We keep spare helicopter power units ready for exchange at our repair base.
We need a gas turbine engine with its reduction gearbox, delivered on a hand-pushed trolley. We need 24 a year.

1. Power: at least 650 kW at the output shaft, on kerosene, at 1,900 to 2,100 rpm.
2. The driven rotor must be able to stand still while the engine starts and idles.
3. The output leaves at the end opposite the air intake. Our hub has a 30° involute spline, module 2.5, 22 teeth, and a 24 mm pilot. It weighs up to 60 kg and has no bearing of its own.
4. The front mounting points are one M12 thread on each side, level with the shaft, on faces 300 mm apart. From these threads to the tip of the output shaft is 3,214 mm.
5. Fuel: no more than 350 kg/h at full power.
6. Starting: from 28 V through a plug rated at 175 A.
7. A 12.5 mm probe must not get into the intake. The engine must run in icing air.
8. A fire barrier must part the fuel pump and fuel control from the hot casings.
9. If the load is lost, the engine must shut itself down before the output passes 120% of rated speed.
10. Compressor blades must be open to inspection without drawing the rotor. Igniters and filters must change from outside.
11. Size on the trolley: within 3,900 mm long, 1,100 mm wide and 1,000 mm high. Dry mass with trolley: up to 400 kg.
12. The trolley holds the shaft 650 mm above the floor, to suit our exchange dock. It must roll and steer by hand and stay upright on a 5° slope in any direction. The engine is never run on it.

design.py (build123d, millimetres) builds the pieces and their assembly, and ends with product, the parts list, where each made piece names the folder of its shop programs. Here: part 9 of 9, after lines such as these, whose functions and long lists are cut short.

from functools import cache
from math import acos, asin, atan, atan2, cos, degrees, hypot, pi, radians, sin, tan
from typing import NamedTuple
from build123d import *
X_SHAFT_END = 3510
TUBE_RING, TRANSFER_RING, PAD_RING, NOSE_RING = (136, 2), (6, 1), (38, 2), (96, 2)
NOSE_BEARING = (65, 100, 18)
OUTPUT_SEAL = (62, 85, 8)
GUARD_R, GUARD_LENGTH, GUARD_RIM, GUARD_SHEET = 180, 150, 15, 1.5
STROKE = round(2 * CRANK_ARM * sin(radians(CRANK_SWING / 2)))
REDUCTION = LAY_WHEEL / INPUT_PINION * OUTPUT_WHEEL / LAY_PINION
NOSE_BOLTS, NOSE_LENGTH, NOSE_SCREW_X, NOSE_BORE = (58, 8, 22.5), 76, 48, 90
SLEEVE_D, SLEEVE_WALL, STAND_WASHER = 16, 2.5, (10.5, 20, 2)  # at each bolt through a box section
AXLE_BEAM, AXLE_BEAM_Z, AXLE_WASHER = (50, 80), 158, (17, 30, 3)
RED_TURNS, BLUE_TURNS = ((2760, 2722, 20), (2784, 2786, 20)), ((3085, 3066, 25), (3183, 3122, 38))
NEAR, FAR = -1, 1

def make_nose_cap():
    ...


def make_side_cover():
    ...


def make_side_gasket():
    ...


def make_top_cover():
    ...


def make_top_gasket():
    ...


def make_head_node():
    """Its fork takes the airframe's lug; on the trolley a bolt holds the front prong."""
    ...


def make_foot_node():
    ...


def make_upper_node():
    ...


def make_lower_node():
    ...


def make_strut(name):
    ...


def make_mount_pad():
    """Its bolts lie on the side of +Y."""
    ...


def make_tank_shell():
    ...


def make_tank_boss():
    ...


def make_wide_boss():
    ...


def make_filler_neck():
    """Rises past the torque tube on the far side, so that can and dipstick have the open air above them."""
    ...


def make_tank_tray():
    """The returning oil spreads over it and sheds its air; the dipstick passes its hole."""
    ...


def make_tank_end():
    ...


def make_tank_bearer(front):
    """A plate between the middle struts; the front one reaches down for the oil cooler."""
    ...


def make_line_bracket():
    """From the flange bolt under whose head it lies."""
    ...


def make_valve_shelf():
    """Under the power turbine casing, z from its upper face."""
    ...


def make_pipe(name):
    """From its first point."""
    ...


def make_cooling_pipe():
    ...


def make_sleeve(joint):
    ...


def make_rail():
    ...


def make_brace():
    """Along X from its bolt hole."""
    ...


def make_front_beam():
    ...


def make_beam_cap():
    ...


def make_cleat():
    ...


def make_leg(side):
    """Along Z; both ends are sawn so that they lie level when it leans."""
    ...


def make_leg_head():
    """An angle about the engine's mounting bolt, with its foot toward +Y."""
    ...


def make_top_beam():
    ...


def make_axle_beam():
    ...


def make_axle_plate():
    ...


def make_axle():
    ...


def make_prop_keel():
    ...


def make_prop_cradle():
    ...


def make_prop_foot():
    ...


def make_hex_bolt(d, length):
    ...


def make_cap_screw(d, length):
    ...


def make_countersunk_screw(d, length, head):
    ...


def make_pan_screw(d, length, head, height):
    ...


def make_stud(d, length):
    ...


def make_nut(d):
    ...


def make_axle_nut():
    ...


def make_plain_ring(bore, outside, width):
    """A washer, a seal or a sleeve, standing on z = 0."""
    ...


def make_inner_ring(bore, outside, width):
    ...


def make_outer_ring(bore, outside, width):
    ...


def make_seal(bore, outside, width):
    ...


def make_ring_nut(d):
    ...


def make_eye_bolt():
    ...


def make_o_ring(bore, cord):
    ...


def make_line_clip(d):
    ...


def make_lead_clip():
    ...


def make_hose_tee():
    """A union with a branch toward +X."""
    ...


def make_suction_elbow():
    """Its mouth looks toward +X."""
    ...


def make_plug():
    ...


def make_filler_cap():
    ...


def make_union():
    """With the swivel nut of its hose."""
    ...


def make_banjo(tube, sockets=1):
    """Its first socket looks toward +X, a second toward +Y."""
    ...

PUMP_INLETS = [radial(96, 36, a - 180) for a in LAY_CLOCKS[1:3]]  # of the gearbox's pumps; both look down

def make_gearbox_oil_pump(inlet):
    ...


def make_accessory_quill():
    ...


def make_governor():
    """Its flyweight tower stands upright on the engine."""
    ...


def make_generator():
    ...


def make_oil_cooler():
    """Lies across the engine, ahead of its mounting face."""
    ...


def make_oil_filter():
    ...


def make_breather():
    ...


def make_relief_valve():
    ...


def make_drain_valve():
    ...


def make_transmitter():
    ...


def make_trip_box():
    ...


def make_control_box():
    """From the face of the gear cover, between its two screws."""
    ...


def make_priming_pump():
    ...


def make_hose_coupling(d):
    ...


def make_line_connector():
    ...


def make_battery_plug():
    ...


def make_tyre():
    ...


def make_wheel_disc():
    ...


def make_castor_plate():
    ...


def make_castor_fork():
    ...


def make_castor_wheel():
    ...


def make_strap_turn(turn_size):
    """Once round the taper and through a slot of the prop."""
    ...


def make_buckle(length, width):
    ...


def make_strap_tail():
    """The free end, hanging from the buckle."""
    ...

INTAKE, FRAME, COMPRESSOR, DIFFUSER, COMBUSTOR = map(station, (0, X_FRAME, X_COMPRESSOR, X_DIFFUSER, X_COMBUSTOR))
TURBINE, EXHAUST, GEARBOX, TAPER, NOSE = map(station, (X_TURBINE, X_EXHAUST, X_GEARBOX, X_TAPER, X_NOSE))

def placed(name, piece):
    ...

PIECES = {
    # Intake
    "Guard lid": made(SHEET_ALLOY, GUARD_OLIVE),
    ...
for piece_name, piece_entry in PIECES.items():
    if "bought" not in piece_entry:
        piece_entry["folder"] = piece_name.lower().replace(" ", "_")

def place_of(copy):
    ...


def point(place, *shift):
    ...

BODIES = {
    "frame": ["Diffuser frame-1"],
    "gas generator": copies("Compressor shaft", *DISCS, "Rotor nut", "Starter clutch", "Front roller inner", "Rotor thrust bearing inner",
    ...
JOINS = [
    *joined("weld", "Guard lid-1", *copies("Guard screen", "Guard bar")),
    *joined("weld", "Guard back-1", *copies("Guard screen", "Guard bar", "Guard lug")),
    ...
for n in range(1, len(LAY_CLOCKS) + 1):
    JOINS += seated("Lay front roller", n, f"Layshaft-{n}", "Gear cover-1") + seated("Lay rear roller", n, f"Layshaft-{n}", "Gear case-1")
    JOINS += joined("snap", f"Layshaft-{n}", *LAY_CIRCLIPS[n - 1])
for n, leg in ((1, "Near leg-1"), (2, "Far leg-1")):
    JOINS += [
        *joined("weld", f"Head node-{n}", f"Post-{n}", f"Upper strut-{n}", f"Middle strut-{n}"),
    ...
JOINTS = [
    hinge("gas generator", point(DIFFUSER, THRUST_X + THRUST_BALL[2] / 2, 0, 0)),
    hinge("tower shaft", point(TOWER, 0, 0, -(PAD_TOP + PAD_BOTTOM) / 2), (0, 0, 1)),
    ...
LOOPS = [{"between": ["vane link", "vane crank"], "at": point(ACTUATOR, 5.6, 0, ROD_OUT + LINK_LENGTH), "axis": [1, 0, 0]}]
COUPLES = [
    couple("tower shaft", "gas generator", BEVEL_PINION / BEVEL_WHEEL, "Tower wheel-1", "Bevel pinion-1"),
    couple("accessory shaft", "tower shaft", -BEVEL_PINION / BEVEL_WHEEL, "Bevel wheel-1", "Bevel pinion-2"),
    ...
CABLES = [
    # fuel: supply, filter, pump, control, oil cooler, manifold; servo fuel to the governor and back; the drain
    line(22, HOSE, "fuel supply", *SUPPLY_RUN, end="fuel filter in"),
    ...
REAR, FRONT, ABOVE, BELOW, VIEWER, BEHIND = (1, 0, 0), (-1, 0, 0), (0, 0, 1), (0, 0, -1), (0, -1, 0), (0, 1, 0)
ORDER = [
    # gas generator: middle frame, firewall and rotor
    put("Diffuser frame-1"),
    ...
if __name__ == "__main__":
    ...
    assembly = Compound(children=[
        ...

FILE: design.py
        *placed("Nose gallery screw", make_stud(8, 8)),  # Nose gallery screw
        *placed("Gallery plug", make_hex_bolt(5, 8)),  # Gallery plug
        *placed("Nose roller inner", make_inner_ring(*NOSE_BEARING)),  # Nose roller inner
        *placed("Nose roller outer", make_outer_ring(*NOSE_BEARING)),  # Nose roller outer
        *placed("Nose thrust bearing inner", make_inner_ring(*NOSE_BEARING)),  # Nose thrust bearing inner
        *placed("Nose thrust bearing outer", make_outer_ring(*NOSE_BEARING)),  # Nose thrust bearing outer
        *placed("Nose nut", make_ring_nut(65)),  # Nose nut
        *placed("Nose cap", make_nose_cap()),  # Nose cap
        *placed("Nose O-ring", make_o_ring(*NOSE_RING)),  # Nose O-ring
        *placed("Output seal", make_seal(*OUTPUT_SEAL)),  # Output seal
        *placed("Nose screw", make_cap_screw(6, 60)),  # Nose screw
        *placed("Side cover", make_side_cover()),  # Side cover
        *placed("Side gasket", make_side_gasket()),  # Side gasket
        *placed("Side cover screw", make_countersunk_screw(5, 16, 11.2)),  # Side cover screw
        *placed("Top cover", make_top_cover()),  # Top cover
        *placed("Top gasket", make_top_gasket()),  # Top gasket
        *placed("Top cover bolt", make_hex_bolt(5, 12)),  # Top cover bolt
        *placed("Lifting eye", make_eye_bolt()),  # Lifting eye
        *placed("Governor", make_governor()),  # Governor
        *placed("Governor quill", make_accessory_quill()),  # Governor quill
        *placed("Gearbox oil pump", make_gearbox_oil_pump(PUMP_INLETS[0])),  # Gearbox oil pump
        *placed("Gearbox pump quill", make_accessory_quill()),  # Gearbox pump quill
        *placed("Scavenge pump", make_gearbox_oil_pump(PUMP_INLETS[1])),  # Scavenge pump
        *placed("Scavenge pump quill", make_accessory_quill()),  # Scavenge pump quill
        *placed("Generator", make_generator()),  # Generator
        *placed("Generator quill", make_accessory_quill()),  # Generator quill
        *placed("Accessory bolt", make_hex_bolt(5, 16)),  # Accessory bolt
        *placed("Accessory O-ring", make_o_ring(*PAD_RING)),  # Accessory O-ring
        *placed("Oil filter", make_oil_filter()),  # Oil filter
        *placed("Connector box", make_control_box()),  # Connector box
        *placed("Connector box screw", make_cap_screw(6, 12)),  # Connector box screw
        *placed("Priming pump", make_priming_pump()),  # Priming pump
        *placed("Earth stud", make_stud(8, 35)),  # Earth stud
        *placed("Earth nut", make_nut(8)),  # Earth nut
        *placed("Delivery pipe", make_pipe("delivery")),  # Delivery pipe
        *placed("Spill pipe", make_pipe("spill")),  # Spill pipe
        *placed("Opening pipe", make_pipe("opening")),  # Opening pipe
        *placed("Closing pipe", make_pipe("closing")),  # Closing pipe
        *placed("Oil pipe", make_pipe("oil")),  # Oil pipe
        *placed("Scavenge pipe", make_pipe("scavenge")),  # Scavenge pipe
        *placed("Breather pipe", make_pipe("breather")),  # Breather pipe
        *placed("Breather", make_breather()),  # Breather
        *placed("Cooling pipe", make_cooling_pipe()),  # Cooling pipe
        *placed("Pipe lagging", make_plain_ring(12, 25, 84)),  # Pipe lagging
        *placed("Air banjo", make_banjo(12)),  # Air banjo
        *placed("Oil banjo", make_banjo(8)),  # Oil banjo
        *placed("Hose union", make_union()),  # Hose union
        *placed("Hose banjo", make_banjo(10)),  # Hose banjo
        *placed("Hose tee", make_hose_tee()),  # Hose tee
        *placed("Twin banjo", make_banjo(10, 2)),  # Twin banjo
        *placed("Suction elbow", make_suction_elbow()),  # Suction elbow
        *placed("Plug", make_plug()),  # Plug
        *placed("Valve shelf", make_valve_shelf()),  # Valve shelf
        *placed("Shelf bolt", make_hex_bolt(6, 12)),  # Shelf bolt
        *placed("Relief valve", make_relief_valve()),  # Relief valve
        *placed("Drain valve", make_drain_valve()),  # Drain valve
        *placed("Pressure transmitter", make_transmitter()),  # Pressure transmitter
        *placed("Trip unit", make_trip_box()),  # Trip unit
        *placed("Tank shell", make_tank_shell()),  # Tank shell
        *placed("Tank end", make_tank_end()),  # Tank end
        *placed("Tank boss", make_tank_boss()),  # Tank boss
        *placed("Wide boss", make_wide_boss()),  # Wide boss
        *placed("Tank tray", make_tank_tray()),  # Tank tray
        *placed("Filler neck", make_filler_neck()),  # Filler neck
        *placed("Filler cap", make_filler_cap()),  # Filler cap
        *placed("Tank bolt", make_hex_bolt(6, 16)),  # Tank bolt
        *placed("Tank nut", make_nut(6)),  # Tank nut
        *placed("Oil cooler", make_oil_cooler()),  # Oil cooler
        *placed("Cooler bolt", make_hex_bolt(6, 12)),  # Cooler bolt
        *placed("Hose band", make_plain_ring(22, 25, 14)),  # Hose band
        *placed("Line bracket", make_line_bracket()),  # Line bracket
        *placed("Bracket bolt", make_hex_bolt(5, 16)),  # Bracket bolt
        *placed("Line clip 7", make_line_clip(7)),  # Line clip 7
        *placed("Line clip 9", make_line_clip(9)),  # Line clip 9
        *placed("Line clip 10", make_line_clip(10)),  # Line clip 10
        *placed("Line clip 12", make_line_clip(12)),  # Line clip 12
        *placed("Clip screw", make_cap_screw(4, 6)),  # Clip screw
        *placed("Lead clip", make_lead_clip()),  # Lead clip
        *placed("Chafe sleeve", make_plain_ring(12, 17, 36)),  # Chafe sleeve
        *placed("Fuel coupling", make_hose_coupling(22)),  # Fuel coupling
        *placed("Air coupling", make_hose_coupling(20)),  # Air coupling
        *placed("Drain coupling", make_hose_coupling(8)),  # Drain coupling
        *placed("Cock connector", make_line_connector()),  # Cock connector
        *placed("Battery plug", make_battery_plug()),  # Battery plug
        *placed("Head node", make_head_node()),  # Head node
        *placed("Foot node", make_foot_node()),  # Foot node
        *placed("Upper node", make_upper_node()),  # Upper node
        *placed("Lower node", make_lower_node()),  # Lower node
        *placed("Post", make_strut("post")),  # Post
        *placed("Upper strut", make_strut("upper")),  # Upper strut
        *placed("Middle strut", make_strut("middle")),  # Middle strut
        *placed("Lower strut", make_strut("lower")),  # Lower strut
        *placed("Mount pad", make_mount_pad()),  # Mount pad
        *placed("Mount screw", make_cap_screw(10, 45)),  # Mount screw
        *placed("Front bearer", make_tank_bearer(True)),  # Front bearer
        *placed("Rear bearer", make_tank_bearer(False)),  # Rear bearer
        *placed("Rail", make_rail()),  # Rail
        *placed("Brace", make_brace()),  # Brace
        *placed("Brace bolt", make_hex_bolt(10, 80)),  # Brace bolt
        *placed("Brace nut", make_nut(10)),  # Brace nut
        *placed("Top beam", make_top_beam()),  # Top beam
        *placed("Top beam bolt", make_hex_bolt(10, 55)),  # Top beam bolt
        *placed("Axle beam", make_axle_beam()),  # Axle beam
        *placed("Axle beam bolt", make_hex_bolt(10, 70)),  # Axle beam bolt
        *placed("Axle plate", make_axle_plate()),  # Axle plate
        *placed("Axle", make_axle()),  # Axle
        *placed("Tyre", make_tyre()),  # Tyre
        *placed("Wheel disc", make_wheel_disc()),  # Wheel disc
        *placed("Axle washer", make_plain_ring(*AXLE_WASHER)),  # Axle washer
        *placed("Axle nut", make_axle_nut()),  # Axle nut
        *placed("Front beam", make_front_beam()),  # Front beam
        *placed("Beam cap", make_beam_cap()),  # Beam cap
        *placed("Cleat", make_cleat()),  # Cleat
        *placed("Cleat bolt", make_hex_bolt(10, 55)),  # Cleat bolt
        *placed("Cleat nut", make_nut(10)),  # Cleat nut
        *placed("Brace sleeve", make_sleeve("Brace")),  # Brace sleeve
        *placed("Cleat sleeve", make_sleeve("Cleat")),  # Cleat sleeve
        *placed("Top beam sleeve", make_sleeve("Top beam")),  # Top beam sleeve
        *placed("Axle beam sleeve", make_sleeve("Axle beam")),  # Axle beam sleeve
        *placed("Stand washer", make_plain_ring(*STAND_WASHER)),  # Stand washer
        *placed("Near leg", make_leg(NEAR)),  # Near leg
        *placed("Far leg", make_leg(FAR)),  # Far leg
        *placed("Leg head", make_leg_head()),  # Leg head
        *placed("Engine bolt", make_hex_bolt(12, 30)),  # Engine bolt
        *placed("Prop keel", make_prop_keel()),  # Prop keel
        *placed("Prop cradle", make_prop_cradle()),  # Prop cradle
        *placed("Prop foot", make_prop_foot()),  # Prop foot
        *placed("Foot screw", make_countersunk_screw(4, 40, 8)),  # Foot screw
        *placed("Castor plate", make_castor_plate()),  # Castor plate
        *placed("Castor fork", make_castor_fork()),  # Castor fork
        *placed("Castor wheel", make_castor_wheel()),  # Castor wheel
        *placed("Castor screw", make_pan_screw(4.8, 16, 9.1, 4)),  # Castor screw
        *placed("Red strap", make_strap_turn(RED_TURNS[0])),  # Red strap
        *placed("Red strap second turn", make_strap_turn(RED_TURNS[1])),  # Red strap second turn
        *placed("Red buckle", make_buckle(44, 62)),  # Red buckle
        *placed("Blue strap", make_strap_turn(BLUE_TURNS[0])),  # Blue strap
        *placed("Blue strap second turn", make_strap_turn(BLUE_TURNS[1])),  # Blue strap second turn
        *placed("Blue buckle", make_buckle(40, 32)),  # Blue buckle
        *placed("Blue strap tail", make_strap_tail()),  # Blue strap tail
    ])

    product = {
        "name": "Turboshaft engine with reduction gearbox on a trolley",
        "yearly": 24,
        "pieces": PIECES, "bodies": BODIES, "joins": JOINS, "joints": JOINTS, "loops": LOOPS, "couples": COUPLES, "cables": CABLES, "order": ORDER,
        "rolls": {"along": [1, 0, 0], "wheels": [["near wheel", "Tyre-1"], ["far wheel", "Tyre-2"], ["castor wheel", "Castor wheel-1"]]},
        "drives": [
            # the starter cranks at 3 kW; the turbines then take the rotor to 26,300 rpm
            {"joint": "gas generator", "by": ["Starter-1", "Starter clutch-1"], "rated": 7, "peak": 20, "speed": 4000 * 6, "brake": False},
            # 750 kW from the gas at 19,500 rpm
            {"joint": "power turbine", "by": ["Turbine nozzle 3-1", "Turbine wheel 3-1"], "rated": 367, "peak": 460, "speed": 19500 * 6, "brake": False},
            {"joint": "vane actuator", "by": ["Vane actuator-1", "Actuator rod-1"], "rated": 900, "peak": 1050, "speed": 20, "brake": False},
        ],
        "tools": [{"on": "Output shaft-1", "at": point(NOSE, NOSE_LENGTH + 32, 0, 0), "payload_kg": 60}],
        "show": [
            {"move": {"gas generator": 720}, "seconds": 1.5},
            {"move": {"gas generator": 2160, "vane actuator": STROKE, "power turbine": 1080}, "seconds": 1.5, "steady": True},
            {"move": {"gas generator": 9360, "power turbine": 720 * REDUCTION}, "seconds": 2.5, "steady": True},
            {"move": {"vane actuator": 0}, "seconds": 0.5},
            {"move": {"roll": 300}, "seconds": 1.5},
        ],
        "spec": {
            "size": [X_SHAFT_END, None, 908],
            "grams": 310000,
            "mates": [["Starter terminal-1", "stud M8"], ["Starter terminal-2", "stud M8"],
                      ["Earth stud-1", "stud M8", point(place_of("Earth nut-1")), list(FRONT)]],
            "volts": 28, "amps": 150, "ka": 1.5,
            "flows": [{"of": "air", "bar": 7.3, "in": point(INTAKE, GUARD_LENGTH, 0, 85), "out": point(place_of("Exhaust rim-1"), 0, 0, -20), "bore": 4}],
            "loads": [{"joint": "output shaft", "newton_metres": 3570}, {"in": "Combustor casing-1", "bar": 7.3}, {"in": "Fuel manifold-1", "bar": 40}],
        },
    }
